**Background**

A maker of LED lamps and light panels fills long boards on a line with a solder printer in front and an oven behind. It needs an SMT pick and place machine that takes LEDs and small chips from tape feeders and sets them on the pasted board. We expect to build 200 a year.

**Goals**

- Place 35,000 LEDs an hour at best, within 0.1 mm.
- Take boards 60 to 320 mm wide, up to 1,200 mm long and 0.5 to 4 mm thick. Their long edges are bare for 5 mm.
- Handle parts from 0.6 x 0.3 mm chips to 32 mm square, up to 20 g.
- Hold at least 28 feeders, changed from the front.
- Keep the factory cost under 40,000 euros.

**Constraints**

- Boards pass at 900 mm above the floor, with lead-ins and handshake to SMEMA.
- The feeders are bought. Each takes 16 mm of width, slides in on a key 8 mm wide and 4 mm high, and locates by a 5 mm pin 32 mm above the deck. It needs 24 V, CAN and air. It exposes five LEDs in line, front to back, 12 mm apart.
- On the board, LEDs stand in rows across its width, 12 to 25 mm apart.
- The machine must fit a space 2,000 mm along the line, 1,400 mm deep and 2,200 mm high, with the signal lamp raised and the screen fitted.
- The floor allows 1,500 kg.
- Supply is three-phase 220 V, 4.3 kVA, and air at 5 bar.
- Opening the cover must stop all driven motion, to IEC 60204-1. The operator must see the work with the cover shut.
- It runs two shifts a day in a clean hall at 15 to 35 °C.

**Design reasoning**

**One second for ten LEDs**

At 35,000 an hour each LED gets 0.103 s. A feeder exposes five, so a head with five spindles can take them in one stroke. A typical trip is 300 mm, which I plan at 0.3 s each way. Four strokes of 30 mm at 0.8 m/s add 0.15 s, so a cycle takes 0.75 s before the strokes' ramps and settling. One head would have only 0.51 s for its five LEDs. Two heads have 1.03 s for ten, so there are two gantries.

**Beams that run front to back**

The usual layout lays the beams along the line. For a 1,200 mm board such a beam spans at least 1,400 mm, and two of them would compete for 320 mm of board width. I turn them: each beam spans 916 mm between its rails and travels along the line. Under the same load the longer beam would bend (1,400/916)³ = 3.6 times as much. The left spindle row covers x = -600 to 44 and the right one -44 to 600, so together they reach the whole board.

The front rail sits at 1,075 mm on a steel bar, because feeders slide in beneath it. The rear rail lies low behind the conveyor on a 200 x 150 mm box, close to the drives. A solid aluminium column, 64 x 72 mm, makes up the height.

**Thrust for the gantries**

Moving 300 mm in 0.3 s takes 4 x 0.3/0.3² = 13.3 m/s². With about 31 kg moving, screw included (an estimate), that is 410 N for 0.6 s of each 1.03 s, or 313 N on average by heating. A 750 W servo with 2.4 N m on a 40 mm lead gives 2π x 2.4/0.04 x 0.9 = 340 N, and 1,000 N at peak. The motor's own rotor adds about 8%, which makes 338 N, and friction overloads it. Trips must slow to 0.35 s, for about 270 N; its heating is to be tested. At 2.5 m/s it turns at 3,750 rpm, under its 5,000.

Linear motors would be quicker, but four axes of magnets and scales don't suit the cost aim. Ground 20 mm ball screws do the work, in paired angular contact bearings at the motor and a floating bearing at the far end. Each gantry has one screw, at the rear. A second one at the front would hold it squarer, but adds a servo and an amplifier.

Along the beam, about 11 kg over 250 mm in 0.3 s needs 120 N; the 400 W servo gives 180 N.

**Five spindles that spread**

LEDs come 12 mm apart and go down up to 25 mm apart. A fixed pitch would force single strokes, and a pitch motor for each spindle would add cables and mass. One cam plate with five fanned slots does it: 60 mm of lift changes the pitch from 30 to 12 mm. Moving the plate and modules in 0.15 s takes about 15 N before friction, and its 30 W motor gives 54 N. The plate is wear steel, since rollers run in it.

Modules are 11.4 mm thick, which leaves 0.6 mm at the closest pitch. A 21.5 mm carriage is longer than that pitch, so neighbouring modules ride on separate rail pairs. The 16 mm lift motors stand in two rows for the same reason.

Each lift motor gives 11 N. Its return spring pushes up with 3.2 N at the top and 4.7 N at the bottom, and raises the nozzle when power fails. Rotation gives 0.02 N m; a 20 g part 32 mm square has 3.4 x 10⁻⁶ kg m², so the part itself delays full speed by only 9 ms.

Three nozzle sizes cover the parts. The large one has a 4 mm bore: 12.6 mm² at 0.08 N/mm² holds 1 N. With the gantry at 10 m/s², 20 g pulls down and sideways with 0.2 N each, and so needs a friction of 0.25. Parts of 32 mm go on every other spindle. A changer at each bank parks the large and fine nozzles.

**Seeing every part on the way**

The row lies in the direction in which the head leaves the feeders. One fixed camera and mirror behind each bank can therefore flash all five parts in turn, without a stop.

**Holding a long board**

Two belts carry the board. Two tables then lift blades that press its edges up against fixed strips, so the top always lies at 905 mm, whatever the thickness. The strips reach 4.5 mm over the edge. A 32 mm cylinder at 5 bar gives 804 x 0.5 = 400 N a table. Three linked lead screws move the rear rail, held at both ends and in the middle.

**A frame without moulds**

A mineral casting damps well, but 1.56 x 1.08 x 0.35 m of it weighs 1,360 kg and leaves too little of the 1,500 kg. I weld the base from steel tube and a 25 mm plate, relieve it, and mill or grind only the seats.

At 200 a year the rest follows the same line:

- Covers are 1.5 mm sheet, laser-cut and bent.
- Nut brackets, carriers and module frames are milled aluminium, shaped for few set-ups.
- Gantry beams and conveyor rails start as extrusions, so each keeps one section along its length.
- Nozzles, collars and sleeves are turned.
- The window is smoked acrylic, bent hot over a form.

Profile rails, screws, motors, bearings, cylinders, cameras and electrical units are bought, but for three small I/O boards.

**Power, stopping and cables**

Rated loads are 2 x 750 + 2 x 400 W for the servos and 1,200 W for the supplies and computer: 3.5 kW behind a 4.3 kVA transformer. The stop button or coded hood switch quick-stops X and Y, vents the cylinders and cuts the feeders' 24 V at once; 0.2 s later two contactors cut the motors. Venting alone wouldn't stop feeders with motors, so their supply runs through a safety relay of its own. From 2.5 m/s at 1,000 N a gantry stops in 0.08 s and 97 mm, or about 105 mm with the motor's rotor (an estimate). The slow-down switches trip 110 mm before the bumpers. The 5 mm left give switch and amplifier only 2 ms to react, so the switches must sit farther from the bumpers; to be tested.

On each gantry, flat bonded cables roll in two loops, one along the line and one along the beam, with bend radii of 58 and 42 mm for 6 mm cables. Chains would add moving mass.

**Building and reaching it**

The base is machined and levelled first. The wired electrical tray slides in from the front. Conveyor and feeder stations follow, then the deck, rails and screws. Each beam is built on the bench with its head and lowered on to dowels. Roof frame and covers come last. For service the bay panel comes off, the hood opens 70 degrees, and a spindle draws out downward with its holder.

The hood weighs about 13 kg and pulls shut with 51 N m, or 53 N m at most on its way up (estimates). Two gas springs of 400 N on an arm of 33 mm would give only 26 N m and let it fall, so they have 1,000 N each and give 66 N m. The arm grows as the hood rises, so it lifts from every angle; pulling it down takes about 90 N at the handle. Shut, it pushes up with 15 N m, or 28 N m if the compressed gas adds a fifth. Two magnetic catches of 50 N on the front beam, 580 mm from the hinge, hold it with 58 N m.

**Check against the brief**

- Rate: 0.85 s of a 1.03 s cycle is accounted for, with trips of 0.35 s; to be tested.
- Accuracy of 0.1 mm: to be tested. Driven from one end, a gantry is expected to yaw near 40 Hz, so the head must settle before it places. A screw 10 K warmer grows 0.08 mm over 700 mm; correcting that by the mark camera is to be worked out.
- Boards: sizes met; 50 to 356 mm wide, 1,200 mm long, with 5 mm between belt and strip. At 0.5 x 320 mm, FR4 sags about 5 mm; the tables' six magnetic pins, drawn near the front rail, must be moved under its middle.
- LED spacing: met, 12 to 30 mm.
- Parts: sizes met, with 60 mm between every other spindle; 20 g isn't shown, even with reduced acceleration, until grip is tested for a friction of 0.25.
- Feeders: met, 32 places with pin and supply. The slots are drawn at the key's own 8 x 4 mm; their clearance must be set.
- Transfer height and lead-ins: met; 900 mm, rail ends flared by 3 mm. Handshake plug: missed until the model has the two adapter leads from its M12 sockets to SMEMA's own connector. Its ready and board-available signals take a pair each, four of the eight pins.
- Space: length and height met; 1,763 x 1,219 x 1,967 mm without feeders. These may reach 181 mm past the hood's handle; their maker must give the length. The monitor overhangs the side guard by 112 mm, above 1,350 mm.
- Mass: estimated at 1,250 to 1,300 kg; to be weighed.
- Electrical supply: 3.5 kW fits 4.3 kVA only if efficiency times power factor reaches 0.81. Rectifiers often miss that, so chokes are to be worked out and the draw tested. Air: filter and valves leave the cylinders under 5 bar; their force is to be worked out, total flow tested.
- Safety: the stop circuit is designed for category 1; to be tested. It vents the feeders' air and cuts their 24 V. The side guards' ends are folded shut; open, each would leave a hole of 44 x 102 mm beside the belts. The board openings, 34 mm high, lie about 150 mm from the heads; ISO 13857 asks for 850 mm, or 120 mm at 20 mm high, so they must shrink. The gas springs lift the hood from every angle, and its catches keep it shut. Guarding of the front is missed: under the hood it is closed only by the feeders. Empty slots need blanks, whose height depends on the feeder's outline, which its maker has to give. The gaps beside the banks need guards; how they leave the reject bins, the spare comb and the hood switch's lead free is still to be worked out.
- View with the hood shut: not shown; the acrylic pane is smoked, and a trial must tell if a lamp is needed inside.
- Two shifts at 15 to 35 °C: to be tested, after sums for the bay's heat and the cables' life.
- Cost: not costed. Ball screws, single-ended drives and mould-free parts serve it.

The bumpers take a run-on of about 1 m/s, not full speed. At 2.5 m/s a gantry brings 31 x 2.5²/2 = 97 J, six times as much, and a head at 2 m/s brings 22 J, also too much; an absorber with enough stroke, and room for it at the ends of the screws, are still to be worked out. If the mains fail and a gantry hits hard, it must be squared again.

The model doesn't have these safety changes yet: it still lacks the blanks and gap guards, and still has the high board openings, the slow-down switches that trip too late and the bumpers that can't take full speed.

design.py (build123d, millimetres) builds the pieces and their assembly, and ends with product, the parts list, where each made piece names the folder of its shop programs. Its other words: bodies: what moves as one, the first standing still; joins: how the copies of a body hold; joints: a tree, each at 0 in the pose drawn; stops: copies that meet at the end of a range; loops: pins that close a linkage; couples: gears, screws, belts and cables; followers: pushed along until they touch; springs: their two ends; cables: drawn only; order: each copy with the way it comes from, and how far; show: about six seconds of the product at work; yearly: how many are made in a year; spec: the ratings, loads, sizes and flows of such a product; drives: what moves each axis; tools: tool points with their payload. Part 1 of 7:

FILE: design.py
"""Twin-gantry LED pick and place machine: two beams travel along the conveyor, each with a five-spindle head of variable pitch."""

import itertools
import math
from collections import defaultdict
from contextlib import contextmanager

from build123d import *


RIGHT, LEFT, BACK, FRONT, UP, DOWN = (1, 0, 0), (-1, 0, 0), (0, 1, 0), (0, -1, 0), (0, 0, 1), (0, 0, -1)
SIDES = (-1, 1)
CUT = Mode.SUBTRACT
CLEARANCE = {2.5: 2.9, 3: 3.4, 4: 4.5, 5: 5.5, 6: 6.6, 8: 9, 10: 11}  # ISO 273 medium
COUNTERBORE = {3: 6.5, 4: 8, 5: 9.5, 6: 11, 8: 15}
COARSE = {2.5: 0.45, 3: 0.5, 4: 0.7, 5: 0.8, 6: 1, 8: 1.25, 10: 1.5, 24: 3}
LEAD_IN, PRESS, BONDED, GRIND = 0.4, 0.02, 0.03, 0.5  # chamfer, interference, room for retaining compound, grinding stock
DOWEL_D, DOWEL_L = 5, 16  # ISO 2338
DOWEL_FIT, DOWEL_DEEP, DOWEL_SLOT = DOWEL_D + 0.03, DOWEL_L / 2 + 2, 4  # in the piece that is set on them

# ---- Covers
HALF_LENGTH, HALF_DEPTH, HEIGHT = 780, 600, 1405
SHEET, BEND = 1.5, 2
SKIRT_Z, SEAM_Z, SEAM = 90, 657, 2
PILLAR_X = 585
PILLAR_MID = (PILLAR_X + HALF_LENGTH) / 2
PILLAR_BACK = -420
BROW_Z, BROW_LEAN, CROWN_R = 1095, 17, 60
CHEEK_W = 55
CHEEK_WING = [(-480, SEAM_Z + SEAM / 2), (-480, 671), (-390, 671), (-390, 796), (-450, 912), (-HALF_DEPTH + CHEEK_W, 912)]
BAY_Y, BAY_TOP = -480, 668
BAY_SCREWS = [(s * 427, z) for s in SIDES for z in (125, 620)]
FAN_X, FAN_Z, FAN, FAN_DEPTH, FAN_HOLES, FAN_GUARD = 163, 293, 120, 38, 105, 136
FAN_MESH, FAN_CLIPS = 12, 58
LEDGE_W, LEDGE_Z, LEDGE_OUT = 130, 195, 22
PULL_X, PULL_Z, PULL_W, PULL_H = 161, 465, 102, 37
SIDE_PULL_Y, SIDE_PULL_Z = -512, 347
GAUGE_X, GAUGE_Z, GAUGE_D, AIR_SWITCH_Z, AIR_SWITCH = -680, 423, 50, 368, 34
AIR_UNIT_BOLTS = [(GAUGE_X + s * 16, GAUGE_Z + 70) for s in SIDES]
RATING_PLATE, RATING_Z = (116, 56), 144
RECESS_W, RECESS_H, RECESS_Z, RECESS_DEEP, ISOLATOR_Z, KEY_Z = 111, 161, 498, 30, 480, 552
PANEL_W, PANEL_H, PANEL_UP = 86, 190, 135  # the operator panel's middle, up the slope from the brow
STOP_AT, BLUE_AT, GREEN_AT, WHITE_AT = [(0, 67)], [(-21, 11), (21, 11)], [(0, -27)], [(-21, -63), (21, -63)]
PUSH_BUTTONS = {"ready": "Blue", "reset": "Blue", "start": "Green", "stop": "White", "feeder change": "White"}
BUTTON_HOLE, GROMMET_UP, GROMMET_HOLE = 22.3, 255, 26
PORT_W, PORT_H, PORT_Z = 95, 58, 983
USB_AT, TEACH_AT = (18, PORT_Z + 10), (-18, PORT_Z - 10)
TRAY_SCREWS = [(s * dx, z) for s in SIDES for dx, z in ((76, 1016), (76, 965), (66, 902), (66, 867))]
CHEEK_SCREWS = [(-580, 1024), (-580, 930)]
GUARD_OUT, GUARD_Y, GUARD_Z, GUARD_LIP = 45, (-260, 330), (845, 950), 22
BOARD_WAY_Y, BOARD_WAY_Z = (-235, 305), (888, 922)
RAIL_WAY_Y, RAIL_WAY_Z, TOWER_LIFT = (-242, 305), (846, 922), 14  # the conveyor runs out through the towers into the guards
REAR_SEAM_Z, REAR_PULL_X, REAR_PULL_Z = 1118, 190, 1074
DOOR_LIP, DOOR_LIP_HALF = 14, 730
VENT_X, VENT_W, VENT_H, VENT_TOP, VENT_PITCH, VENT_COUNT = 446, 104, 7, 1320, 16, 8
HOOD_END, ROOF_GAP = 58, 5
ROOF_PANEL = (HALF_DEPTH - HOOD_END - ROOF_GAP - 1) / 2
MONITOR_X, MONITOR_Z, MONITOR_W, MONITOR_H, MONITOR_T, VESA = 765, 1490, 345, 275, 45, 100
SCREEN = (304, 230)
MONITOR_FEET, MONITOR_BRACKET_T = [-430, -400, -370], 6
LAMP_X, LAMP_PIVOT, LAMP_POLE, LAMP_D, LAMP_LEAN = -675, 42, 245, 56, 1.5
LAMP_BOLTS, LAMP_WAY = [(s * 24, t * 10) for s in SIDES for t in SIDES], 12
LAMP_TIERS = {"base": (LAMP_POLE, 337), "green": (337, 382), "amber": (382, 427), "red": (427, 472), "cap": (472, 520)}

# ---- Hood
HOOD_X, PANE, RAIL_Z = 583, 4, 1042
TAPE = 1  # foam tape under the pane, which grows more than its frame
HOOD_INSET = PANE + TAPE
RIB_T, RIB_DEEP, RIB_FOOT_Y = 20, 32, -545
HOOD_BAR = (30, 16)
PIVOT = (45, 1385)  # y, z
HOOD_OPEN = 70
STRUT_FOOT, STRUT_TIP, STRUT_X, STRUT_STROKE = (2, 1357), (-210, 1383), 548.5, 100  # the springs lift the hood from every angle
STRUT_LUG_BOLTS = [(STRUT_TIP[0] - y, STRUT_TIP[1]) for y in (22, 42)]
HANDLE_W, HANDLE_H, HANDLE_OUT, HANDLE_Z, HANDLE_SCREW = 108, 14, 16, 1067, 36
BUFFER_Z, BUFFER_D, BUFFER_L = 1056, 20, 25
HOOD_SWITCH, HOOD_SWITCH_GAP = (18, 34, 40), 6  # its side looks at the foot of the right rib, clear of the hood's end float
HOOD_SWITCH_X = HOOD_X - RIB_T - HOOD_SWITCH_GAP - HOOD_SWITCH[0] / 2
HOOD_TAG = (14, 14, 2)
HOOD_CATCH, HOOD_CATCH_X, HOOD_CATCH_GAP = (60, 10, 25), 480, 0.3  # magnets under the hood's steel lip, no lower than the front beam
HOOD_CATCH_Z = RAIL_Z - HOOD_CATCH_GAP - HOOD_CATCH[1] / 2
HOOD_CATCH_BOLT = 22
HOOD_CATCH_BOLTS = [s * HOOD_CATCH_X + t * HOOD_CATCH_BOLT for s in SIDES for t in SIDES]
HOOD_LIP, HOOD_LIP_GAP = 36, 6  # between the ribs the lip runs on to the front beam, and keeps fingers from the gantries

# ---- Base weldment
FRAME_X, FRAME_BACK, FRAME_FRONT = HALF_LENGTH - SHEET, HALF_DEPTH - SHEET, BAY_Y + SHEET
LEG, LEG_WALL, LEG_Z, LEG_PITCH = 150, 10, 95, 482
LEG_X = FRAME_X - LEG / 2
LEG_YS = [FRAME_BACK - LEG / 2 - k * LEG_PITCH for k in (2, 1, 0)]
LEG_FRONT = LEG_YS[0] - LEG / 2
LEG_SCREW_Z = (200, 560)
TUBE, TUBE_WALL, LOW_RAIL_Z, HIGH_RAIL_Z = 100, 6, 150, 595
FOOT_PLATE, FOOT_PLATE_T, FOOT_IN, FOOT_D = 142, 25, 14, 120
BED_T, BED_TOP = 25, 670
BED_Z, FIELD_Y, FIELD_FRONT_HALF, FIELD_CUTTER = BED_TOP - GRIND, (-455, 322), 560, 80  # the field that is milled flat after welding: conveyor, lifts and feeder bases stand on it
BED_CLAMPS = [(s * 655, y) for s in SIDES for y in (-490, 570)]  # it is held through these for milling; they open into the legs
FRONT_WAY, REAR_WAY, MOTOR_WAY, MIDDLE_WAY, LIFT_WAY_Y, BANK_WAY = (600, -210), (500, 564), (330, 290), (0, -210), -140, (-175, -345)  # cable windows
SEAL_RIM, SEAL_HIGH, SEAL_DEEP, SEAL_SKIN, OVER_SEAL = 4, 3, 8, 2, 36  # a membrane closes each window; cables rise clear of it before they bend
BED_EDGE_SCREWS = [(s * 427, BED_TOP - BED_T / 2) for s in SIDES]
BOX_W, BOX_H, BOX_WALL, BOX_HALF = 200, 150, 10, 760
POST, POST_WALL, CAP_T, CAP_X = (80, 50), 8, 20 - GRIND, 640
POST_SCREW_Z = (720, 960)
ROOF_TUBE, ROOF_WALL, ROOF_FOOT_T = 40, 5, 8
ROOF_Z = HEIGHT - SHEET - ROOF_TUBE / 2
ROOF_X, ROOF_BACK = FRAME_X - ROOF_TUBE / 2, FRAME_BACK - ROOF_TUBE / 2
HINGE_BEAM_Y, SIDE_TIE_FRONT, ROOF_TIE_X = 95, -445, 560
SIDE_TIE_SCREWS = [-340, 0, 300]
ROOF_POST_SIDE_Z, ROOF_POST_BACK_Z = (740, 1040), (710, 1080, 1150, 1340)
ROOF_SCREW_Y = 70
BRACKET_T, BRACKET_Z = 8, 1335
ROOF_FOOT_BOLTS = [(x, ROOF_BACK - 5) for x in (690, 718)]

# ---- Profile rails: rail width, height and screw; carriage height, gap, width, length, block, holes along and across, screw, thread depth
RAILS = {20: (20, 17.5, 5, 30, 4.6, 44, 77.5, 50.5, 36, 32, 5, 6),
         15: (15, 15, 4, 28, 4.3, 34, 61.4, 39.4, 26, 26, 4, 5),
         9: (9, 6, 3, 10, 2, 20, 21.5, 12, 0, 15, 3, 3.5)}
RAIL_SINK = {20: (6, 9.5, 8.5), 15: (4.5, 7.5, 5.3), 9: (3.5, 6, 3.5)}
RAIL_PITCH, RAIL_SHOULDER = 60, 1

# ---- X axes
X_POSE, X_REACH, X_OVERLAP = {"left": -285, "right": 380}, 600, 50
OVERTRAVEL = 6  # X and Y work to within so much of their bumpers; the limit switches trip half way, and 8 of each bumper may be squeezed before anything else meets
SLOW_DOWN = 110  # on X a second switch trips so far before each bumper, and leaves room to brake from full speed
TRIPS = {"X": (OVERTRAVEL / 2, SLOW_DOWN), "Y": (OVERTRAVEL / 2,)}
X_END = X_REACH + OVERTRAVEL
X_RAIL_L, X_RAIL_HOLES = 1540, 26
FRONT_RAIL_Y, FRONT_SEAT_Z, FRONT_BEAM = -490, 1075, (60, 45)
FRONT_BOLTS, FRONT_DOWELS = [s * x for s in SIDES for x in (660, 720)], [-690, 690]
REAR_RAIL_Y, DECK_T, DECK_W, RISER = 426, 25 - 2 * GRIND, 230, (40, 60)
DECK_Z = BED_TOP + BOX_H - GRIND + DECK_T
REAR_SEAT_Z = DECK_Z + RISER[1] - RAIL_SHOULDER
RISER_BOLTS, RISER_DOWELS = [-720, -480, -240, 0, 240, 480, 720], [-600, 600]
DECK_BOLTS = [(x, s * 70) for s in SIDES for x in (-620, -340, 340, 620)]
X_SCREW_OFF = 70
X_CARRIAGES, X_NUT = (-112, 0), -70  # from the spindle row, toward the machine's middle
CARRIER_X, CARRIER_T, SADDLE_T, SADDLE_Y = (-162, 30), 15, 20, (-96, 56)
COLUMN_W, COLUMN_FOOT, COLUMN_FOOT_T = 72, 112, 16  # solid, because it holds the beam square
COLUMN_DOWELS = [(-152, 0), (-108, 0)]

# ---- Ball screw drive of the X and Y axes; x runs toward the motor from the screw's shoulder, z toward the load
SCREW_D, SCREW_LEAD, JOURNAL, DRIVE_END = 20, 40, 15, 12
NUT_D, NUT_FLANGE, NUT_FLATS, NUT_FLANGE_T, NUT_PCD = 37, 57, 38, 10, 47
NUT_BOLTS = [(s * NUT_PCD / 2 * math.cos(math.radians(30)), t * NUT_PCD / 4) for s in SIDES for t in SIDES]
BRACKET_L, BRACKET_W, BRACKET_UP, BRACKET_DOWN = 40, 52, 48, 24
BRACKET_BOLTS = [(s * 12, t * 18) for s in SIDES for t in SIDES]
BEARING_D, BEARING_W = 32, 9  # 7002 and 6002
NIP, FLOAT = 0.2, 1  # the fixed pair stands proud, so that its cover clamps it; the far bearing slides as the screw warms
HOUSING_L, HOUSING_WALL, MOTOR_WALL, HOUSING_FLOOR, HOUSING_TOP = 85, 24, 12, -20, 22
HOUSING_BOLTS = [(x, s * 22.5) for x in (35, 62) for s in SIDES]
HOUSING_DOWELS = [(12, s * 22.5) for s in SIDES]
COVER, COVER_T, COVER_BOLT = 44, 6, 16.5
BUMPER_L, BUMPER_D, COUPLING_X = 22, 36, 32
END_BLOCK_L, END_BLOCK_W, END_BLOCK_LIP, END_BLOCK_EAR = 36, 56, 5, 10  # long enough not to tip under the 9 kN of a squeezed bumper
END_DOWELS = [(-20, s * 15) for s in SIDES]
SWITCH, SWITCH_BOLT, SWITCH_SEAT, SWITCH_GAP, SWITCH_WAY = (10, 30), 10, 3, 2, 9  # the limit switches look up at the nut bracket
NUT_NEAR = COVER_T + BUMPER_L + NUT_FLANGE_T + BRACKET_L / 2
X_AXIS_H = REAR_SEAT_Z + RAILS[20][3] - BRACKET_UP - DECK_Z
SERVOS = {"X": (80, 135, 70, 90, 6, 16), "Y": (60, 115, 50, 70, 5, 14)}  # flange, length, pilot, bolt circle, screw, shaft

# ---- Beam and Y axes; x runs from the spindle row toward the machine's middle
Y_POSE, Y_RANGE = -100, (-360, 240)
BEAM_X, BEAM_WEB, BEAM_FLANGE, BEAM_H = (-162, -98), 12, 23, 110
BEAM_Z = FRONT_SEAT_Z + RAILS[20][3] + CARRIER_T
BEAM_MID_Z, BEAM_MID_Y = BEAM_Z + BEAM_H / 2, (FRONT_RAIL_Y + REAR_RAIL_Y) / 2
BEAM_FOOT_Y = (REAR_RAIL_Y - FRONT_RAIL_Y) / 2
BEAM_HALF, BEAM_STEP = BEAM_FOOT_Y + 32, 65
BEAM_BOLTS, BEAM_DOWEL = [*[(x, s * 23) for x in (-139, -121) for s in SIDES], (-108, 0)], (-130, 0)  # they hold the beam square against 600 N m
BEAM_POCKET, BEAM_POCKET_PITCH, BEAM_POCKETS = (32, 90, 15), 102, 8
Y_RAIL_L, Y_RAIL_HOLES, Y_RAIL_OFF, Y_CARRIAGE = 850, 14, (BEAM_H - BEAM_FLANGE) / 2, 50
Y_AXIS_X = BEAM_X[1] + RAILS[15][3] - BRACKET_UP
AXIS_H = {"X": X_AXIS_H, "Y": Y_AXIS_X - BEAM_X[0] - BEAM_WEB}
STROKE = {"X": X_END + X_OVERLAP, "Y": Y_RANGE[1] - Y_RANGE[0]}
THREAD_L = {axis: NUT_NEAR + stroke + BRACKET_L / 2 + BUMPER_L + END_BLOCK_LIP for axis, stroke in STROKE.items()}
END_BOLT = {axis: -3 - length for axis, length in THREAD_L.items()}
LIMITS = {axis: [x for trip in TRIPS[axis] for x in (BRACKET_L / 2 - NUT_NEAR - trip, END_BLOCK_LIP + BUMPER_L + trip - length)] for axis, length in THREAD_L.items()}
SWITCH_H = {axis: high - BRACKET_DOWN - SWITCH_GAP for axis, high in AXIS_H.items()}

# ---- Head; its origin lies on the floor under the middle spindle, and x runs out from the beam
PLATE_X, PLATE_HALF, PLATE_Z = (-70, -58), 92, (960, 1240)
PITCH_MIN, PITCH_MAX, MODULES = 12, 30, (-2, -1, 0, 1, 2)
MINI_RAIL_PITCH = 20  # of size 9 rail
PITCH_RAIL_L, PITCH_RAIL_HOLES, PITCH_RAIL_BOLTS = 175, 9, (-80, -20, 20, 80)
PITCH_RAIL_Z = {"Odd": (1004, 1205), "Even": (1025, 1184)}
CAM_X, CAM_STROKE, CAM_EDGE, FOLLOWER_Z, FOLLOWER_D = (-53.5, -48.5), 60, 8, 1104, 6
CAM_RAIL_Y, CAM_RAIL_L, CAM_RAIL_HOLES, CAM_REBATE_Y = 80, 135, 7, 68
CAM_RAIL_BOLTS = [FOLLOWER_Z + k * 3 * MINI_RAIL_PITCH for k in (-1, 0, 1)]
CAM_MID_Z = FOLLOWER_Z - CAM_STROKE / 2
CAM_SEAT_X = CAM_X[0] - RAILS[9][3]
CAM_SCREW_X, CAM_NUT_Z, CAM_NUT_BOLT = -36, (1092, 1112), 8.5
MODULE_T, MODULE_BACK, MODULE_COLUMN, MODULE_FRONT, MODULE_TOP = 11.4, -48, (-47, -41), 28, 1218
LOW_ARM, HIGH_ARM = (975, 990), (1152, 1170)
Z_ROW, GUIDE_X, GUIDE_D, BUSH_D, PICKER_X = {"Odd": -11, "Even": -31}, -21, 4, 8, 20
SLIDE_X, SLIDE_Z, Z_STROKE, PICKER_STROKE = (-37, 9), (1072, 1100), 30, 30
NOSE_D, NOSE_PITCH, NOSE_L = 7, 0.75, 6  # threaded noses of the small motors, nuts and cylinders
SPINDLE_D, SPINDLE_BORE, SPINDLE_Z = 3.98, 1.7, (960, 1093)
SPINDLE_SOCKET = (2, 11)  # reamed for the motor's shaft, which also plugs the bore
SPINDLE_RUN = SPINDLE_D + 0.03
SPINDLE_BEARING, AIR_SLEEVE_L, AIR_GROOVE = (4, 8, 3), 8, (6, 2)
SPINDLE_SEAT = SPINDLE_BEARING[1] + BONDED
PORT_UP = SPINDLE_BEARING[2] + AIR_SLEEVE_L / 2
COLLAR_D, COLLAR_H, COLLAR_NOSE, COLLAR_SCREW = 9, 6.5, (5, 1.5), 4  # one either side of the spindle's bearings
COLLAR_Z = SLIDE_Z[0] + 2 * PORT_UP
COLLAR_WINDOW, SHAFT_FLAT = (11, 7), 0.8
GRUB, GRUB_L, DOG_D, DOG_L, DOG_SCREW_L = 2.5, 3, 1.5, 1.25, 4  # ISO 4026 and ISO 4028
HOLDER_D, HOLDER_Z, TIP_Z = 10, (946, 972), 930
HOLDER_BORE = SPINDLE_D + 0.01  # a close sliding fit on the ground spindle, so that the nozzle's tip doesn't rock
RING_MAGNET = (3.5, 7, 2)  # its bore clears the nozzle's stem, which the holder centres
CUSHION, CUSHION_SEAT_Z, HOLDER_KEY_Z = 2, 952, 964  # the holder gives so far on its spindle
CUSHION_D, CUSHION_WIRE, CUSHION_COILS, CUSHION_FREE = 3.7, 0.3, 5, 12  # 1.6 N at rest, 2.4 N pushed home
PICKER_TIP_Z, PICKER_TIP_L, PICKER_SOCKET = 934, 16, 5  # at rest it clears a part that turns on the nozzle; its stroke ends 1 under the board's top
PICKER_CUSHION, PICKER_BUFFER_D, PICKER_BUFFER_Z, PICKER_THREAD = 4, 5.5, (955, 976), 5
NOZZLE_STEM, NOZZLE_NECK, NOZZLE_FLANGE = (2.96, 5), (6.5, 4), (10, 1.5)  # diameter, length
CERAMIC_D, CERAMIC_L, CERAMIC_SOCKET, CERAMIC_MOUTH = 2.5, 7, 3, (0.6, 0.28)  # the fine nozzle's tip; its mouth outside and inside
PICKER_PORT_Z, PICKER_PISTON_Z = 50, 46
SLEEVE_L = SLIDE_Z[0] - Z_STROKE - LOW_ARM[1]
SPRING_D, SPRING_WIRE, SPRING_COILS, SPRING_FREE = 9.2, 0.6, 40, 145
EJECTOR_BOLTS, EJECTOR_H, LEAD_X = (3, 25), 58, 0.5
SHELF_X, SHELF_HALF, SHELF_T, HEAD_TOP = (-102, 8), 96, 6, 1290
SHELF_Z = PLATE_Z[1] + SHELF_T
SHELF_BOLTS = [(-64, y) for y in (-82, 0, 82)]
CAM_MOTOR, CAM_MOTOR_HOLES = 28, 23  # NEMA 11
IO_BOARD, IO_BOARD_AT, IO_STANDOFF = (140, 54), (-32, -16), 8
IO_HOLES = [(s * 65, t * 22) for s in SIDES for t in SIDES]
IO_PLUGS = {**{f"channel {k + 3}": (k * 21 + 8, -20) for k in MODULES}, "supply": (-46, 20), "bus": (-28, 20), "lights": (46, 20)}
AMPLIFIER_X, AMPLIFIER_BOLT = -85, 82
HEAD_COVER_BOLTS = (-72, -12)
CAMERA, CAMERA_X, CAMERA_BOLT = 24, -26, 10
MARK_CAMERA_Z, FRONT_END = 992, {"left": -1, "right": 1}  # each head carries it at the end that faces the feeders
CAMERA_BRACKET_BOLTS, CAMERA_BRACKET_T = (968, 986), 3

# ---- Conveyor; a rail's y runs from its inner face toward the board
TRANSFER_Z, FIXED_EDGE_Y, BOARD_W, BOARD_W_RANGE = 900, -225, 300, (50, 356)
MOVING_EDGE_Y = FIXED_EDGE_Y + BOARD_W
CONVEYOR_HALF, CONVEYOR_T, CONVEYOR_Z = 821, 12, (845, 905)
RAIL_NOSE, FLARE = (772, 864), (12, 3)  # x and z of the step under each end; length and depth of the SMEMA lead-in
BELT_LEDGE, BELT_LEDGE_HALF, BELT_LEDGE_Z = 2.8, 795, 887
BELT_W, BELT_T, BELT_Y, PULLEY_D, IDLER_D, IDLER_X = 2.5, 1, 0.3, 30, 20, 810  # the belts carry to within 15 of the machine's ends
IDLER_Z = TRANSFER_Z - BELT_T - IDLER_D / 2
PULLEY_X, PULLEY_Z, SNUB_X = 747, 866, 718  # the snub idler wraps the belt a quarter round the drive pulley
IDLERS = {"far": (-IDLER_X, IDLER_Z), "snub": (SNUB_X, IDLER_Z - IDLER_D - BELT_T), "near": (IDLER_X, IDLER_Z)}
NEMA17, NEMA17_HOLES, NEMA17_PILOT = 42.3, 31, 22
STRIP_L, STRIP_X, STRIP_OVER, STRIP_BOLTS, STRIP_SCALLOP = 600, 305, 4.5, (-255, -85, 85, 255), 40
STAND_X, STAND_W, STAND_T, STAND_FOOT, STAND_TOP, STAND_BOLT_Z = 685, 76, 12, 42, 884, (855, 875)
STAND_XS = {"left": -STAND_X, "middle": 0, "right": STAND_X}  # each rail is held at both ends and between the tables
STAND_YS, STAND_FOOT_BOLTS = (FIXED_EDGE_Y - CONVEYOR_T, 229), [(s * 29, -30) for s in SIDES]
STAND_DOWELS = [(s * 14, -6) for s in SIDES]
WIDTH_SCREW_Z, WIDTH_CARRIAGE, WIDTH_NUT_PCD = 790, 46, 16
WIDTH_RAIL_L = BOARD_W_RANGE[1] - BOARD_W_RANGE[0] + RAILS[15][6]
WIDTH_RAIL_Y = FIXED_EDGE_Y + sum(BOARD_W_RANGE) / 2 + WIDTH_CARRIAGE
WIDTH_BELT_Y, WIDTH_BELT_W, WIDTH_BELT_T, WIDTH_PULLEY_D = STAND_YS[1] + STAND_T + 15, 9, 1.6, 22.2
ROLLER_AT, ROLLER_D, ROLLER_W, TENSIONER_T = (60 - STAND_X, 783), 16, 11, 4  # x, z
WRAP_ROLLERS, WRAP_SPACER = [(s * 27, 787) for s in SIDES], 9  # they hold six teeth of the belt in the middle pulley
TENSIONER_Y = WIDTH_BELT_Y + ROLLER_W / 2 + 0.5
TENSIONER_BOLTS = [(ROLLER_AT[0] + s * 11, TENSIONER_Y + 30) for s in SIDES]
TABLE_X, TABLE_L, TABLE_Y, TABLE_T, TABLE_Z = 300, 540, (-224, 140), 10, 820
LIFT, LIFT_STROKE, LIFT_BODY = 20, 25, 58  # the cylinder has stroke in hand, and so stalls on a board of any thickness
BLADE_SPACER, BLADE_PLAY, BLADE_PIN, BLADE_PIN_Z, BLADE_TOP = 3, 0.1, 200, 858, TRANSFER_Z - 0.5
BLADE_Y = BLADE_SPACER + BLADE_PLAY / 2
BLADE_LIFT = CONVEYOR_Z[1] - BLADE_TOP
BLADE_FOOT_Z = TABLE_Z + LIFT - BLADE_LIFT
LIFT_Y, LIFT_SHAFT_X, LIFT_SHAFT_D, LIFT_SHAFT_L, LIFT_BUSH_PCD, LIFT_BOLT = -60, 200, 20, 160, 43, 17
PIN_XS, PIN_Y, PIN_H = (-180, 0, 180), -200, BLADE_TOP - BLADE_FOOT_Z  # level with the blades
STOPPER_D, STOPPER_BOLT, STOPPER_Z, STOPPER_LIFT = 6, 8, 852, 10
STOPPER_XS = (0, X_REACH + STOPPER_D / 2)  # the longest board stops in the middle of the machine
SENSOR_XS, SENSOR_BOLT_Z = (-640, *[x - 20 for x in STOPPER_XS], 660), (850, 861)  # entry, both stops, exit

# ---- Feeder stations; x runs from the bank's middle
BANK_X = {"left": -153, "right": 303}
BANK_W, BANK_Y, BANK_Z, BANK_STEP = 276, (-470, -290), 748, (-455, 715)
SLOTS, SLOT_PITCH, SLOT_W, SLOT_DEEP = 16, 16, 8, 4
BANK_BOLTS, BANK_SINK = [(s * 96, y) for s in SIDES for y in (-435, -315)], 30
BANK_DOWELS = [(s * 120, -375) for s in SIDES]
COMB_W, COMB_FRONT, COMB_POCKET, COMB_BOLT = 282, -473, (10, 22, 9), 133  # each feeder's own lever hooks into a pocket
APRON_BOLT, APRON_BOLT_Z = 86, 690
BACK_PLATE_T, BACK_PLATE_Z, PIN_ROW_Z, BACK_BOLTS, BACK_BOLT_Z, GUARD_BOLT_Z = 15, (700, 846), 780, (-103, 0, 103), 720, 811
SUPPLY_H, SUPPLY_PORT = 14, 6  # a socket for each slot lies behind the apron, under the comb
SUPPLY_Z, COMB_TOP, COMB_BOLT_Y = BANK_STEP[1] - SUPPLY_H / 2, BANK_Z - SLOT_DEEP, -463
TAPE_GUARD_END, TAPE_GUARD_WING = {"left": BANK_W / 2, "right": 20}, 36
UPRIGHT_T, UPRIGHT_Y, UPRIGHT_BOLTS = 12, (-440, -275), [(-410, 700), (-345, 700)]
LEDGE_PLATE_X, LEDGE_PLATE_Y, LEDGE_PLATE_Z = (-286, -BANK_W / 2), (-470, -250), (830, 840)
LEDGE_PLATE_BOLTS = (-425, -357, -290)
BIN_X, BIN_Y, BIN_H, BIN_FRONT_H, BIN_PINS = (-282, -235), (-500, -300), 45, 63, (-450, -330)
CHANGER_AT, CHANGER, CHANGER_Z, CHANGER_PITCH = (-190, -335), (86, 112), (905, 917), (16, 20)
CHANGER_BOLTS = [(s * 37, t * 49) for s in SIDES for t in SIDES]
KEYHOLE, KEYHOLE_SLIDE, CHANGER_PLATE_T = (10.6, 7), 7, 1  # a nozzle goes down the wide end, slides under the plate, and stays in its seat as the holder lifts
CHANGER_FLOOR, CHANGER_SEAT, NOZZLE_SEAT_D = 2.5, 3.5, 10.2
PARKED_Z = CHANGER_Z[1] - CHANGER_SEAT + NOZZLE_NECK[1] + NOZZLE_FLANGE[1]
PICK_Y = -345
COUPLER_AT, HUB_AT, HUB = (-425, 762), (-340, 800), (30, 80, 24)  # y, z
SPARE_COMB_X, SPARE_COMB_L, SPARE_COMB_Y, SPARE_COMB_Z, SPARE_SLOTS, SPARE_BOLT = 53, 126, (-440, -410), (BED_Z + 60, BED_Z + 86), 7, 56

# ---- Part vision, on the fixed rail behind each bank; x runs from the mirror, y from the rail's outer face
# On its way to the board the row passes over the mirror, and each part in turn is flashed square from below, 120 from the lens
MIRROR_X, MIRROR_Z, MIRROR, MIRROR_WINDOW = 45, 860, (36, CAMERA, 2), 44  # from the bank's middle
VIEW_TILT, VIEW_REACH = 15, 94  # from the mirror to the camera's middle
VISION_X, VISION_Z, VISION_T = (-130, 38), (838, 902), 6
VISION_BOLTS, MIRROR_BOLTS = [(x, 870) for x in (-122, 30)], [(x, 846) for x in (0, 13)]

# ---- Rolling cable loops; five cables are bonded side by side into the flat, self-supporting X loop, and three into the Y loop
LOOP_D, LOOP_CLAMP, LOOP_BOLT, LOOP_RISER = 6, (12, 42, 10), 18, 24  # the riser on the head gives the Y loop a radius of seven diameters
LOOP_Y, LOOP_ARM_X, LOOP_ARM_T, LOOP_SHELF_HALF, LOOP_SHELF_T = 564, -76, 4, 400, 3
LOOP_FIXED_X, LOOP_SPARE = (X_END - X_OVERLAP) / 2 - LOOP_ARM_X, 10  # the two X loops are still 14 apart when the gantries' buffers meet
LOOP_EDGE, LOOP_NOTCH = LOOP_CLAMP[1] / 2 + 2, (-265, -30)  # the shelf is notched for the right X drive
LOOP_SHELF_BOLTS = [(x, REAR_RAIL_Y + DECK_W / 2 - 7) for x in (-385, -290, 30, 200, 385)]
BEAM_POCKET_X = BEAM_X[0] + 26
MANIFOLD_Z, MANIFOLD_PITCH, MANIFOLD_BOLT, MANIFOLD_T = 1278, (PITCH_MIN + PITCH_MAX) / 2, 52, 14

# ---- Electrical bay; width, depth and height of each unit, and where it stands on the tray
TRAY_HALF, TRAY_Y, TRAY_T = 600, (-430, 590), 5
TRAY_Z = LOW_RAIL_Z + TUBE / 2 + TRAY_T
TRAY_BOLTS = [(s * 550, FRAME_FRONT + 70) for s in SIDES]
BAY_UNITS = {"Transformer": ((260, 170, 220), [(430, 330)]),
             "Computer": ((300, 260, 170), [(-400, 330)]),
             "X amplifier": ((65, 170, 155), [(-90, 260), (0, 260)]),
             "Y amplifier": ((45, 170, 155), [(80, 260), (150, 260)]),
             "Power supply 24 V": ((115, 215, 50), [(-60, -170)]),
             "Power supply 48 V": ((115, 215, 50), [(80, -170)]),
             "Stepper driver": ((110, 130, 40), [(-220, -170)]),
             "Circuit breaker": ((54, 80, 75), [(520, -250)]),
             "Control breaker": ((36, 80, 75), [(455, -245)]),
             "Fuse block": ((150, 70, 55), [(220, -290)]),
             "Drive breaker": ((72, 80, 75), [(520, 150)]),
             "Drive fuses": ((120, 80, 70), [(370, 150)]),
             "Dump valve": ((50, 70, 110), [(-520, -60)]),
             "Earth bar": ((185, 30, 25), [(410, -340)]),
             "Mains filter": ((60, 150, 70), [(520, -105)]),
             "Contactor": ((45, 80, 85), [(400, -130), (335, -130)]),
             "Safety relay": ((23, 100, 115), [(260, -130)]),
             "Feeder relay": ((45, 100, 115), [(190, -130)]),
             "Valve manifold": ((125, 80, 55), [(-520, -170)])}
BAY_BOARD_AT, EAR = (-380, -290), 7
INLET_X, INLET_Y, LINE_SOCKET_X = 580, -330, 540  # mains, air and the handshake come in from below, so that two machines stand back to back
TRAY_EARTH, FRAME_EARTH, BED_EARTHS, EARTH_STUD_H = (290, -360), (590, -265), [(x, -462) for x in (-310, 452, 574)], 14
COVER_STUD_L = 10
COVER_EARTHS = {"bay panel": ((300, FRAME_FRONT, 380), BACK), "rear panel": ((200, FRAME_BACK, 300), FRONT), "rear door": ((REAR_WAY[0] + 40, FRAME_BACK, 700), FRONT),
                **{f"{hand} {cover}": place for hand, s in zip(X_POSE, SIDES) for cover, place in (("pillar", ((s * PILLAR_MID, SHEET - HALF_DEPTH, 620), BACK)),
                   ("side panel", ((s * FRAME_X, -200, 380), (-s, 0, 0))), ("tower", ((s * FRAME_X, -575, 720), (-s, 0, 0))))}}


# ======== Features

def block(x, y, z, mode=Mode.ADD):
    with Locations((sum(x) / 2, sum(y) / 2, sum(z) / 2)):
        Box(abs(x[1] - x[0]), abs(y[1] - y[0]), abs(z[1] - z[0]), mode=mode)


def about(middle, size):
    return middle - size / 2, middle + size / 2


def bosses(d, length, points, way, mode=Mode.ADD):
    with Locations(*[Plane(p, z_dir=way) for p in points]):
        Cylinder(d / 2, length, align=(Align.CENTER, Align.CENTER, Align.MIN), mode=mode)


def holes(d, depth, points, way):
    bosses(d, depth, points, way, CUT)


def counterbores(m, sink, depth, points, way):
    holes(COUNTERBORE[m], sink, points, way)
    holes(CLEARANCE[m], depth, points, way)


def seats(d, depth, points, way):
    """Bores with a lead-in chamfer."""
    holes(d, depth, points, way)
    with Locations(*[Plane(p, z_dir=way) for p in points]):
        Cone(d / 2 + LEAD_IN, d / 2, LEAD_IN, align=(Align.CENTER, Align.CENTER, Align.MIN), mode=CUT)


def dowel_holes(points, way):
    """Reamed, and ending in the drill's point. The dowels are pressed half way into the piece that carries the other."""
    d, depth = (DOWEL_D - PRESS, DOWEL_L / 2) if way in (DOWN, LEFT) else (DOWEL_FIT, DOWEL_DEEP)
    seats(d, depth, points, way)
    with Locations(*[Plane(p, z_dir=way).offset(depth) for p in points]):
        Cone(d / 2 - 0.1, 0, 0.3 * (d - 0.2), align=(Align.CENTER, Align.CENTER, Align.MIN), mode=CUT)


def dowel_pair(first, second):
    """In an underside: a hole, and a slot that points at it, so that the dowels' distance may scatter."""
    half = (Vector(second) - Vector(first)).normalized() * DOWEL_SLOT / 2
    dowel_holes([first], UP)
    slots(DOWEL_FIT, [[tuple(Vector(second) + half * s)[:2] for s in SIDES]], at_z(second[2]), DOWEL_DEEP)


def prism(corners, plane, amount, mode=Mode.ADD):
    """An outline, drawn along the plane's normal; a corner's third number is its radius."""
    with BuildSketch(plane) as outline:
        Polygon(*[c[:2] for c in corners], align=None)
        for corner in corners:
            if len(corner) > 2 and corner[2]:
                fillet(outline.vertices().sort_by_distance((*corner[:2], 0))[0], corner[2])
    extrude(outline.sketch, amount, dir=plane.z_dir, mode=mode)


def pads(w, h, r, points, plane, amount, mode=Mode.ADD):
    with BuildSketch(plane) as outline:
        with Locations(*points):
            RectangleRounded(w, h, r)
    extrude(outline.sketch, amount, dir=plane.z_dir, mode=mode)


def pockets(w, h, r, points, plane, amount):
    pads(w, h, r, points, plane, amount, CUT)


def slots(width, ends, plane, amount):
    with BuildSketch(plane) as outline:
        for a, b in ends:
            with Locations(((a[0] + b[0]) / 2, (a[1] + b[1]) / 2)):
                SlotCenterToCenter(math.dist(a, b), width, rotation=math.degrees(math.atan2(b[1] - a[1], b[0] - a[0])))
    extrude(outline.sketch, amount, dir=plane.z_dir, mode=CUT)


def countersinks(m, points, way):
    """For ISO 10642 heads."""
    with Locations(*[Plane(p, z_dir=way) for p in points]):
        Cone(1.12 * m + 0.1, m / 2, 0.62 * m + 0.1, align=(Align.CENTER, Align.CENTER, Align.MIN), mode=CUT)


def turned(profile, mode=Mode.ADD):
    """A profile of (diameter, z), revolved about z."""
    with BuildSketch(Plane.XZ) as half:
        Polygon(*[(d / 2, z) for d, z in profile], align=None)
    revolve(half.sketch, Axis.Z, mode=mode)


def folded(path, t=SHEET, r=BEND):
    """The section of bent sheet whose metal lies left of the path; a corner's third number is its inside radius."""
    ways = [(Vector(*b[:2]) - Vector(*a[:2])).normalized() for a, b in zip(path, path[1:])]
    near, far = [], []
    for corner, a, b in zip(path, [ways[0], *ways], [*ways, ways[-1]]):
        shift = Vector(-a.Y - b.Y, a.X + b.X) * (t / (1 + a.dot(b)))
        turn, inside = a.cross(b).Z, corner[2] if len(corner) > 2 else r
        radii = (0, 0) if abs(turn) < 1e-9 else (inside + t, inside) if turn > 0 else (inside, inside + t)
        near.append((*corner[:2], radii[0]))
        far.append((corner[0] + shift.X, corner[1] + shift.Y, radii[1]))
    return near + far[::-1]


def wrap(wheels, amount, mode=Mode.ADD):
    """The area inside a belt that runs counter-clockwise round wheels (x, y, radius); one with a negative radius presses on its back."""
    runs = []
    for (ax, ay, ar), (bx, by, br) in zip(wheels, [*wheels[1:], wheels[0]]):
        angle = math.atan2(by - ay, bx - ax) - math.acos((ar - br) / math.dist((ax, ay), (bx, by)))
        out = Vector(math.cos(angle), math.sin(angle))
        runs.append((Vector(ax, ay) + out * ar, Vector(bx, by) + out * br))
    with BuildSketch() as outline:
        with BuildLine():
            for (start, end), (after, _) in zip(runs, [*runs[1:], runs[0]]):
                Line(start, end)
                TangentArc(end, after, tangent=(end - start).normalized())
        make_face()
    extrude(outline.sketch, amount, dir=UP, mode=mode)


def box_tube(w, h, wall, plane, length):
    pads(w, h, 1.5 * wall, [(0, 0)], plane, length)
    pockets(w - 2 * wall, h - 2 * wall, 0.5 * wall, [(0, 0)], plane, length)


def at_x(x):
    return Plane.YZ.offset(x)


def at_y(y):
    """Drawn in x and z; its normal points to the front."""
    return Plane.XZ.offset(-y)


def at_z(z):
    return Plane.XY.offset(z)


def row(count, pitch, middle=0):
    return [middle + (k - (count - 1) / 2) * pitch for k in range(count)]


def square(side, middle=(0, 0)):
    return [(middle[0] + s * side / 2, middle[1] + t * side / 2) for s in SIDES for t in SIDES]


def carriage_holes(size, middle=(0, 0)):
    along, across = RAILS[size][8:10]
    return sorted({(middle[0] + s * along / 2, middle[1] + t * across / 2) for s in SIDES for t in SIDES})


def crown(inset, brow_r=BEND):
    """Brow and crown of the machine's side view, so far inside its skin: (y, z, radius)."""
    lean = math.radians(BROW_LEAN)
    return [(-HALF_DEPTH + inset, BROW_Z - inset * math.tan(lean / 2), brow_r),
            (-HALF_DEPTH + (HEIGHT - BROW_Z) * math.tan(lean) + inset * math.tan((math.pi / 2 - lean) / 2), HEIGHT - inset, max(CROWN_R - inset, 10))]


def slope(x, up, inset=0):
    """A plane on the sloping front, its normal pointing out; up is measured from the brow."""
    lean = math.radians(BROW_LEAN)
    out = Vector(0, -math.cos(lean), math.sin(lean))
    return Plane(Vector(x, -HALF_DEPTH + up * math.sin(lean), BROW_Z + up * math.cos(lean)) - out * inset, x_dir=RIGHT, z_dir=out)


def on(plane, points, height=0):
    return [tuple(plane.from_local_coords((*p, height))) for p in points]


# ======== Base and guide frames

def make_leg():
    with BuildPart() as leg:
        box_tube(LEG, LEG, LEG_WALL, Plane.XY, BED_TOP - BED_T - LEG_Z)
        holes(6, LEG_WALL, [(LEG / 2, 0, z - LEG_Z) for z in LEG_SCREW_Z], LEFT)
        holes(6, LEG_WALL, [(-LEG_X - x, LEG / 2, z - LEG_Z) for x, z in AIR_UNIT_BOLTS], FRONT)
    return leg.part


def make_foot_plate():
    with BuildPart() as plate:
        pads(FOOT_PLATE, FOOT_PLATE, 12, [(0, 0)], Plane.XY, -FOOT_PLATE_T)
        holes(24, FOOT_PLATE_T, [(-FOOT_IN, -FOOT_IN, 0)], DOWN)
    return plate.part


def make_cross_rail():
    half = FRAME_X - LEG
    with BuildPart() as rail:
        box_tube(TUBE, TUBE, TUBE_WALL, at_x(-half), 2 * half)
        holes(6, TUBE_WALL, [(x, -TUBE / 2, z - LOW_RAIL_Z) for x, z in BAY_SCREWS if z < LOW_RAIL_Z], BACK)
        holes(6, TUBE_WALL, [(x, y - FRAME_FRONT - TUBE / 2, TUBE / 2) for x, y in TRAY_BOLTS], DOWN)
    return rail.part


def make_side_rail():
    with BuildPart() as rail:
        box_tube(TUBE, TUBE, TUBE_WALL, at_y((LEG_PITCH - LEG) / 2), LEG_PITCH - LEG)
        holes(6, TUBE_WALL, [(TUBE / 2, 0, 0)], LEFT)
    return rail.part


def under_stands(points, xs=STAND_XS.values()):
    return [(x + dx, y + way * dy) for x in xs for y, way in zip(STAND_YS, (1, -1)) for dx, dy in points]


def lift_shafts():
    return [(s * TABLE_X + t * LIFT_SHAFT_X, LIFT_Y) for s in SIDES for t in SIDES]


def width_buffers():
    return [(x, WIDTH_RAIL_Y + t * (WIDTH_RAIL_L + BUFFER_D) / 2) for x in STAND_XS.values() for t in SIDES]


def spare_bolts():
    return [(SPARE_COMB_X + s * SPARE_BOLT, SPARE_COMB_Y[1] - 8) for s in SIDES]


def bed_windows():
    """Each cable window's middle, width and depth."""
    pairs = {"front": (*FRONT_WAY, 80, 60), "rear": (*REAR_WAY, 100, 50), "lift": (TABLE_X, LIFT_WAY_Y, 50, 40)}
    return {**{f"{hand.title()} {name}": (s * x, y, w, h) for name, (x, y, w, h) in pairs.items() for hand, s in zip(X_POSE, SIDES)},
            **{f"{hand.title()} bank": (bank + BANK_WAY[0], BANK_WAY[1], 40, 40) for hand, bank in BANK_X.items()}, "Motor": (*MOTOR_WAY, 80, 50), "Middle": (*MIDDLE_WAY, 70, 40)}


def make_bed():
    x, ear, front, back = FRAME_X - 0.5, PILLAR_X + 25, FRAME_FRONT + 0.5, FRAME_BACK
    threads = {4: [(x, y) for x in STAND_XS.values() for y in row(6, RAIL_PITCH, WIDTH_RAIL_Y)],
               5: [p for shaft in lift_shafts() for p in square(LIFT_BUSH_PCD / math.sqrt(2), shaft)]
                  + [(s * TABLE_X + t * LIFT_BOLT, LIFT_Y + t * LIFT_BOLT) for s in SIDES for t in SIDES]
                  + TENSIONER_BOLTS + BED_EARTHS + [FRAME_EARTH],
               6: under_stands(STAND_FOOT_BOLTS) + width_buffers() + spare_bolts() + [(bank + dx, y) for bank in BANK_X.values() for dx, y in BANK_BOLTS],
               8: [(s * bx, by) for s in SIDES for bx, by in ROOF_FOOT_BOLTS]}
    with BuildPart() as bed:
        prism([(-x, LEG_FRONT - 12), (-ear, LEG_FRONT - 12, 10), (-ear, front, 10), (ear, front, 10), (ear, LEG_FRONT - 12, 10), (x, LEG_FRONT - 12), (x, back), (-x, back)], Plane.XY, -BED_T)
        block(about(0, 2 * x), FIELD_Y, (-GRIND, 0), CUT)
        slots(FIELD_CUTTER, [[(s * FIELD_FRONT_HALF, FIELD_Y[0]) for s in SIDES]], Plane.XY, -GRIND)
        for wx, wy, w, h in bed_windows().values():
            pockets(w, h, 10, [(wx, wy)], Plane.XY, -BED_T)
        holes(LIFT_SHAFT_D + 2, BED_T, [(*p, 0) for p in lift_shafts()], DOWN)
        holes(CLEARANCE[6], BED_T, [(*p, 0) for p in BED_CLAMPS], DOWN)
        for m, points in threads.items():
            holes(m, 20, [(*p, 0) for p in points], DOWN)
        dowel_holes([(*p, -GRIND) for p in under_stands(STAND_DOWELS) + [(bank + dx, y) for bank in BANK_X.values() for dx, y in BANK_DOWELS]], DOWN)
        holes(6, 18, [(sx, back, z - BED_TOP) for sx, z in BED_EDGE_SCREWS], FRONT)
    return bed.part


def make_rear_box():
    with BuildPart() as tube:
        box_tube(BOX_W, BOX_H, BOX_WALL, at_x(-BOX_HALF), 2 * BOX_HALF)
        block(about(0, 2 * BOX_HALF), about(0, BOX_W), (BOX_H / 2 - GRIND, BOX_H / 2), CUT)
        holes(8, BOX_WALL, [(*p, BOX_H / 2) for p in DECK_BOLTS], DOWN)
    return tube.part


def make_front_post():
    with BuildPart() as post:
        box_tube(*POST, POST_WALL, Plane.XY, FRONT_SEAT_Z + RAIL_SHOULDER - FRONT_BEAM[1] - CAP_T - BED_TOP)
        holes(6, POST_WALL, [(POST[0] / 2, 0, z - BED_TOP) for z in POST_SCREW_Z], LEFT)
    return post.part


def make_post_cap():
    with BuildPart() as cap:
        prism([(CAP_X, -FRONT_BEAM[0] / 2, 8), (FRAME_X - 1, -FRONT_BEAM[0] / 2), (FRAME_X - 1, FRONT_BEAM[0] / 2), (CAP_X, FRONT_BEAM[0] / 2, 8)], Plane.XY, -CAP_T)
        holes(8, CAP_T, [(x, 0, 0) for x in FRONT_BOLTS if x > 0], DOWN)
        dowel_holes([(FRONT_DOWELS[1], 0, 0)], DOWN)
    return cap.part


def x_shoulder():
    """Where the left X screw's shoulder lies; the right drive is the left one turned half round."""
    return X_OVERLAP + X_NUT + NUT_NEAR


def switch_bolts(axis):
    return [(x, s * SWITCH_BOLT) for x in LIMITS[axis] for s in SIDES]


def end_dowels():
    return [(x - THREAD_L["X"], y) for x, y in END_DOWELS]


def under_x_drives(points):
    return [(s * (x_shoulder() + x), s * (y - X_SCREW_OFF), 0) for s in SIDES for x, y in points]


def make_deck():
    with BuildPart() as deck:
        pads(X_RAIL_L, DECK_W, 10, [(0, 0)], Plane.XY, -DECK_T)
        holes(CLEARANCE[10], DECK_T, [(*p, 0) for p in DECK_BOLTS], DOWN)  # wide, so that the rear rail can be set parallel to the front one
        holes(8, DECK_T, [(x, 0, 0) for x in RISER_BOLTS], DOWN)
        holes(5, 20, under_x_drives([*HOUSING_BOLTS, *[(END_BOLT["X"], y) for _, y in HOUSING_BOLTS[:2]]]), DOWN)
        holes(3, 10, under_x_drives(switch_bolts("X")), DOWN)
        dowel_holes([*[(x, 0, 0) for x in RISER_DOWELS], *under_x_drives([*HOUSING_DOWELS, *end_dowels()])], DOWN)
        holes(4, 14, [(x, y - REAR_RAIL_Y, 0) for x, y in LOOP_SHELF_BOLTS], DOWN)
    return deck.part


def make_cable_shelf():
    front, back, notch, half = REAR_RAIL_Y + DECK_W / 2 - 14, LOOP_Y + LOOP_EDGE + 2, REAR_RAIL_Y + DECK_W / 2 - 2, LOOP_SHELF_HALF
    with BuildPart() as shelf:
        prism([(-half, front, 5), (LOOP_NOTCH[0], front, 3), (LOOP_NOTCH[0], notch, 3), (LOOP_NOTCH[1], notch, 3), (LOOP_NOTCH[1], front, 3), (half, front, 5), (half, back, 5), (-half, back, 5)], Plane.XY, LOOP_SHELF_T)
        holes(CLEARANCE[4], LOOP_SHELF_T, [(*p, 0) for p in LOOP_SHELF_BOLTS], UP)
        holes(3, LOOP_SHELF_T, [(s * LOOP_FIXED_X, LOOP_Y + t * LOOP_BOLT, 0) for s in SIDES for t in SIDES], UP)
    return shelf.part


def guide_beam(w, h, bolts, sink, dowels):
    """A bar with the seat and shoulder of an X rail; the seat lies at z = 0."""
    block(about(0, X_RAIL_L), about(0, w), (RAIL_SHOULDER - h, RAIL_SHOULDER))
    block(about(0, X_RAIL_L), (-w / 2, RAILS[20][0] / 2), (0, RAIL_SHOULDER), CUT)
    holes(5, 16, [(x, 0, 0) for x in row(X_RAIL_HOLES, RAIL_PITCH)], DOWN)
    counterbores(8, sink, h, [(x, 0, 0) for x in bolts], DOWN)
    dowel_pair(*[(x, 0, RAIL_SHOULDER - h) for x in dowels])

def make_front_beam():
    with BuildPart() as beam:
        guide_beam(*FRONT_BEAM, FRONT_BOLTS, 10, FRONT_DOWELS)
        face, z = -FRONT_BEAM[0] / 2, BUFFER_Z - FRONT_SEAT_Z
        holes(6, 16, [(s * (HOOD_X - RIB_T / 2), face, z) for s in SIDES], BACK)
        holes(4, 12, [(HOOD_SWITCH_X, face, z + s * 8) for s in SIDES], BACK)
        holes(4, 12, [(x, face, HOOD_CATCH_Z - FRONT_SEAT_Z) for x in HOOD_CATCH_BOLTS], BACK)
    return beam.part


def make_rail_riser():
    with BuildPart() as riser:
        guide_beam(*RISER, RISER_BOLTS, 15, RISER_DOWELS)
    return riser.part


def make_roof_foot():
    with BuildPart() as foot:
        pads(100, 50, 4, [(FRAME_X - 50.5, FRAME_BACK - 25)], Plane.XY, ROOF_FOOT_T)
        holes(CLEARANCE[8], ROOF_FOOT_T, [(*p, 0) for p in ROOF_FOOT_BOLTS], UP)
    return foot.part


def make_roof_post():
    """Tapped right through from side to side, so that it serves on either hand."""
    foot = BED_TOP + ROOF_FOOT_T
    with BuildPart() as post:
        box_tube(ROOF_TUBE, ROOF_TUBE, ROOF_WALL, Plane.XY, ROOF_Z - ROOF_TUBE / 2 - foot)
        holes(5, ROOF_TUBE, [(ROOF_TUBE / 2, 0, z - foot) for z in ROOF_POST_SIDE_Z], LEFT)
        holes(5, ROOF_WALL, [(0, ROOF_TUBE / 2, z - foot) for z in ROOF_POST_BACK_Z], FRONT)
    return post.part


def make_rear_tie():
    with BuildPart() as tie:
        box_tube(ROOF_TUBE, ROOF_TUBE, ROOF_WALL, at_x(-FRAME_X), 2 * FRAME_X)
        holes(5, ROOF_WALL, [(x, ROOF_TUBE / 2, 0) for x in row(3, 400)], FRONT)
    return tie.part


def make_hinge_beam():
    half = FRAME_X - ROOF_TUBE
    with BuildPart() as beam:
        box_tube(ROOF_TUBE, ROOF_TUBE, ROOF_WALL, at_x(-half), 2 * half)
        holes(4, ROOF_WALL, [(LAMP_X + x, y, ROOF_TUBE / 2) for x, y in LAMP_BOLTS], DOWN)
        holes(LAMP_WAY, ROOF_TUBE, [(LAMP_X, 0, ROOF_TUBE / 2)], DOWN)
    return beam.part


def make_side_tie():
    with BuildPart() as tie:
        box_tube(ROOF_TUBE, ROOF_TUBE, ROOF_WALL, at_y(FRAME_BACK - ROOF_TUBE), FRAME_BACK - ROOF_TUBE - SIDE_TIE_FRONT)
        holes(5, ROOF_TUBE, [(ROOF_TUBE / 2, y, 0) for y in SIDE_TIE_SCREWS], LEFT)
        holes(5, ROOF_WALL, [(0, y, ROOF_TUBE / 2) for y in MONITOR_FEET], DOWN)
    return tie.part


def roof_panel_ys():
    return HOOD_END + ROOF_GAP + ROOF_PANEL / 2, HALF_DEPTH - ROOF_PANEL / 2


def make_roof_tie():
    with BuildPart() as tie:
        box_tube(ROOF_TUBE, ROOF_TUBE, ROOF_WALL, at_y(FRAME_BACK - ROOF_TUBE), FRAME_BACK - HINGE_BEAM_Y - 1.5 * ROOF_TUBE)
        holes(5, ROOF_WALL, [(0, y + s * ROOF_SCREW_Y, ROOF_TUBE / 2) for y in roof_panel_ys() for s in SIDES], DOWN)
    return tie.part


def make_hinge_bracket():
    under, low, back = ROOF_Z - ROOF_TUBE / 2, BRACKET_Z, HINGE_BEAM_Y + ROOF_TUBE / 2 - 6
    with BuildPart() as bracket:
        prism([(STRUT_FOOT[0] - 10, low, 8), (back, low, 8), (back, under), (PIVOT[0] + 12, under), (PIVOT[0] + 12, PIVOT[1] + 12, 11.5), (PIVOT[0] - 12, PIVOT[1] + 12, 11.5),
               (PIVOT[0] - 12, STRUT_FOOT[1] + 10, 8), (STRUT_FOOT[0] - 10, STRUT_FOOT[1] + 10, 8)], at_x(-BRACKET_T / 2), BRACKET_T)
        holes(10.05, BRACKET_T, [(BRACKET_T / 2, *PIVOT)], LEFT)
        holes(6, BRACKET_T, [(BRACKET_T / 2, *STRUT_FOOT)], LEFT)
    return bracket.part


# ======== Gantries

def make_front_carrier():
    with BuildPart() as carrier:
        block(CARRIER_X, about(0, FRONT_BEAM[0]), (0, CARRIER_T))
        counterbores(5, 8, CARRIER_T, [(*p, CARRIER_T) for x in X_CARRIAGES for p in carriage_holes(20, (x, 0))], DOWN)
        holes(8, CARRIER_T, [(*p, CARRIER_T) for p in BEAM_BOLTS], DOWN)
        dowel_holes([(*BEAM_DOWEL, CARRIER_T)], DOWN)
    return carrier.part


def column_bolts():
    return [(sum(BEAM_X) / 2 + s * 20, t * (COLUMN_W + COLUMN_FOOT) / 4) for s in SIDES for t in SIDES]


def make_saddle():
    with BuildPart() as saddle:
        prism([(CARRIER_X[0], SADDLE_Y[1]), (CARRIER_X[0], -SADDLE_Y[1]), (X_NUT - 26, SADDLE_Y[0]), (X_NUT + 26, SADDLE_Y[0]), (CARRIER_X[1], -26), (CARRIER_X[1], 26), (X_NUT - 26, SADDLE_Y[1])], Plane.XY, SADDLE_T)
        counterbores(5, 9, SADDLE_T, [(*p, SADDLE_T) for x in X_CARRIAGES for p in carriage_holes(20, (x, 0))], DOWN)
        counterbores(5, 9, SADDLE_T, [(X_NUT + x, y - X_SCREW_OFF, SADDLE_T) for x, y in BRACKET_BOLTS], DOWN)
        holes(8, SADDLE_T, [(*p, SADDLE_T) for p in column_bolts()], DOWN)
        dowel_holes([(*p, SADDLE_T) for p in COLUMN_DOWELS], DOWN)
        holes(6, 16, [(CARRIER_X[1], 0, SADDLE_T / 2)], LEFT)
        holes(3, 10, [(0, s * SWITCH_BOLT, SADDLE_T) for s in SIDES], DOWN)
    return saddle.part


def make_column():
    high, w, foot = BEAM_Z - REAR_SEAT_Z - RAILS[20][3] - SADDLE_T, COLUMN_W / 2, COLUMN_FOOT / 2
    with BuildPart() as column:
        prism([(-foot, 0), (foot, 0), (foot, COLUMN_FOOT_T), (w, COLUMN_FOOT_T), (w, high), (-w, high), (-w, COLUMN_FOOT_T), (-foot, COLUMN_FOOT_T)], at_x(BEAM_X[0]), BEAM_X[1] - BEAM_X[0])
        holes(CLEARANCE[8], COLUMN_FOOT_T, [(*p, 0) for p in column_bolts()], UP)
        holes(8, 22, [(*p, high) for p in BEAM_BOLTS], DOWN)
        dowel_pair(*[(*p, 0) for p in COLUMN_DOWELS])
        dowel_holes([(*BEAM_DOWEL, high)], DOWN)
    return column.part


def make_cable_arm():
    """Lies under the column's rear bolts and the moving end of the X loop hangs under it; turned over, it serves the other gantry."""
    root, end = COLUMN_W / 2 + 1, LOOP_Y - REAR_RAIL_Y
    with BuildPart() as arm:
        prism([(BEAM_X[0], root, 3), (BEAM_X[1] + 6, root, 3), (LOOP_ARM_X + 16, end - 30, 10), (LOOP_ARM_X + 8, end + LOOP_EDGE, 2), (LOOP_ARM_X - 8, end + LOOP_EDGE, 2), (LOOP_ARM_X - 8, end - 24, 10), (BEAM_X[0], COLUMN_FOOT / 2 + 4, 10)],
              at_z(-LOOP_ARM_T / 2), LOOP_ARM_T)
        holes(CLEARANCE[8], LOOP_ARM_T, [(x, y, LOOP_ARM_T / 2) for x, y in column_bolts() if y > 0], DOWN)
        holes(3, LOOP_ARM_T, [(LOOP_ARM_X, end + s * LOOP_BOLT, LOOP_ARM_T / 2) for s in SIDES], DOWN)
    return arm.part


def beam_section():
    """The channel across x and z, its open side toward the head."""
    back, face, web, h = BEAM_X[0], BEAM_X[1] + RAIL_SHOULDER, BEAM_X[0] + BEAM_WEB, BEAM_H / 2
    return [(back, -h), (face, -h), (face, BEAM_FLANGE - h), (web, BEAM_FLANGE - h), (web, h - BEAM_FLANGE), (face, h - BEAM_FLANGE), (face, h), (back, h)]
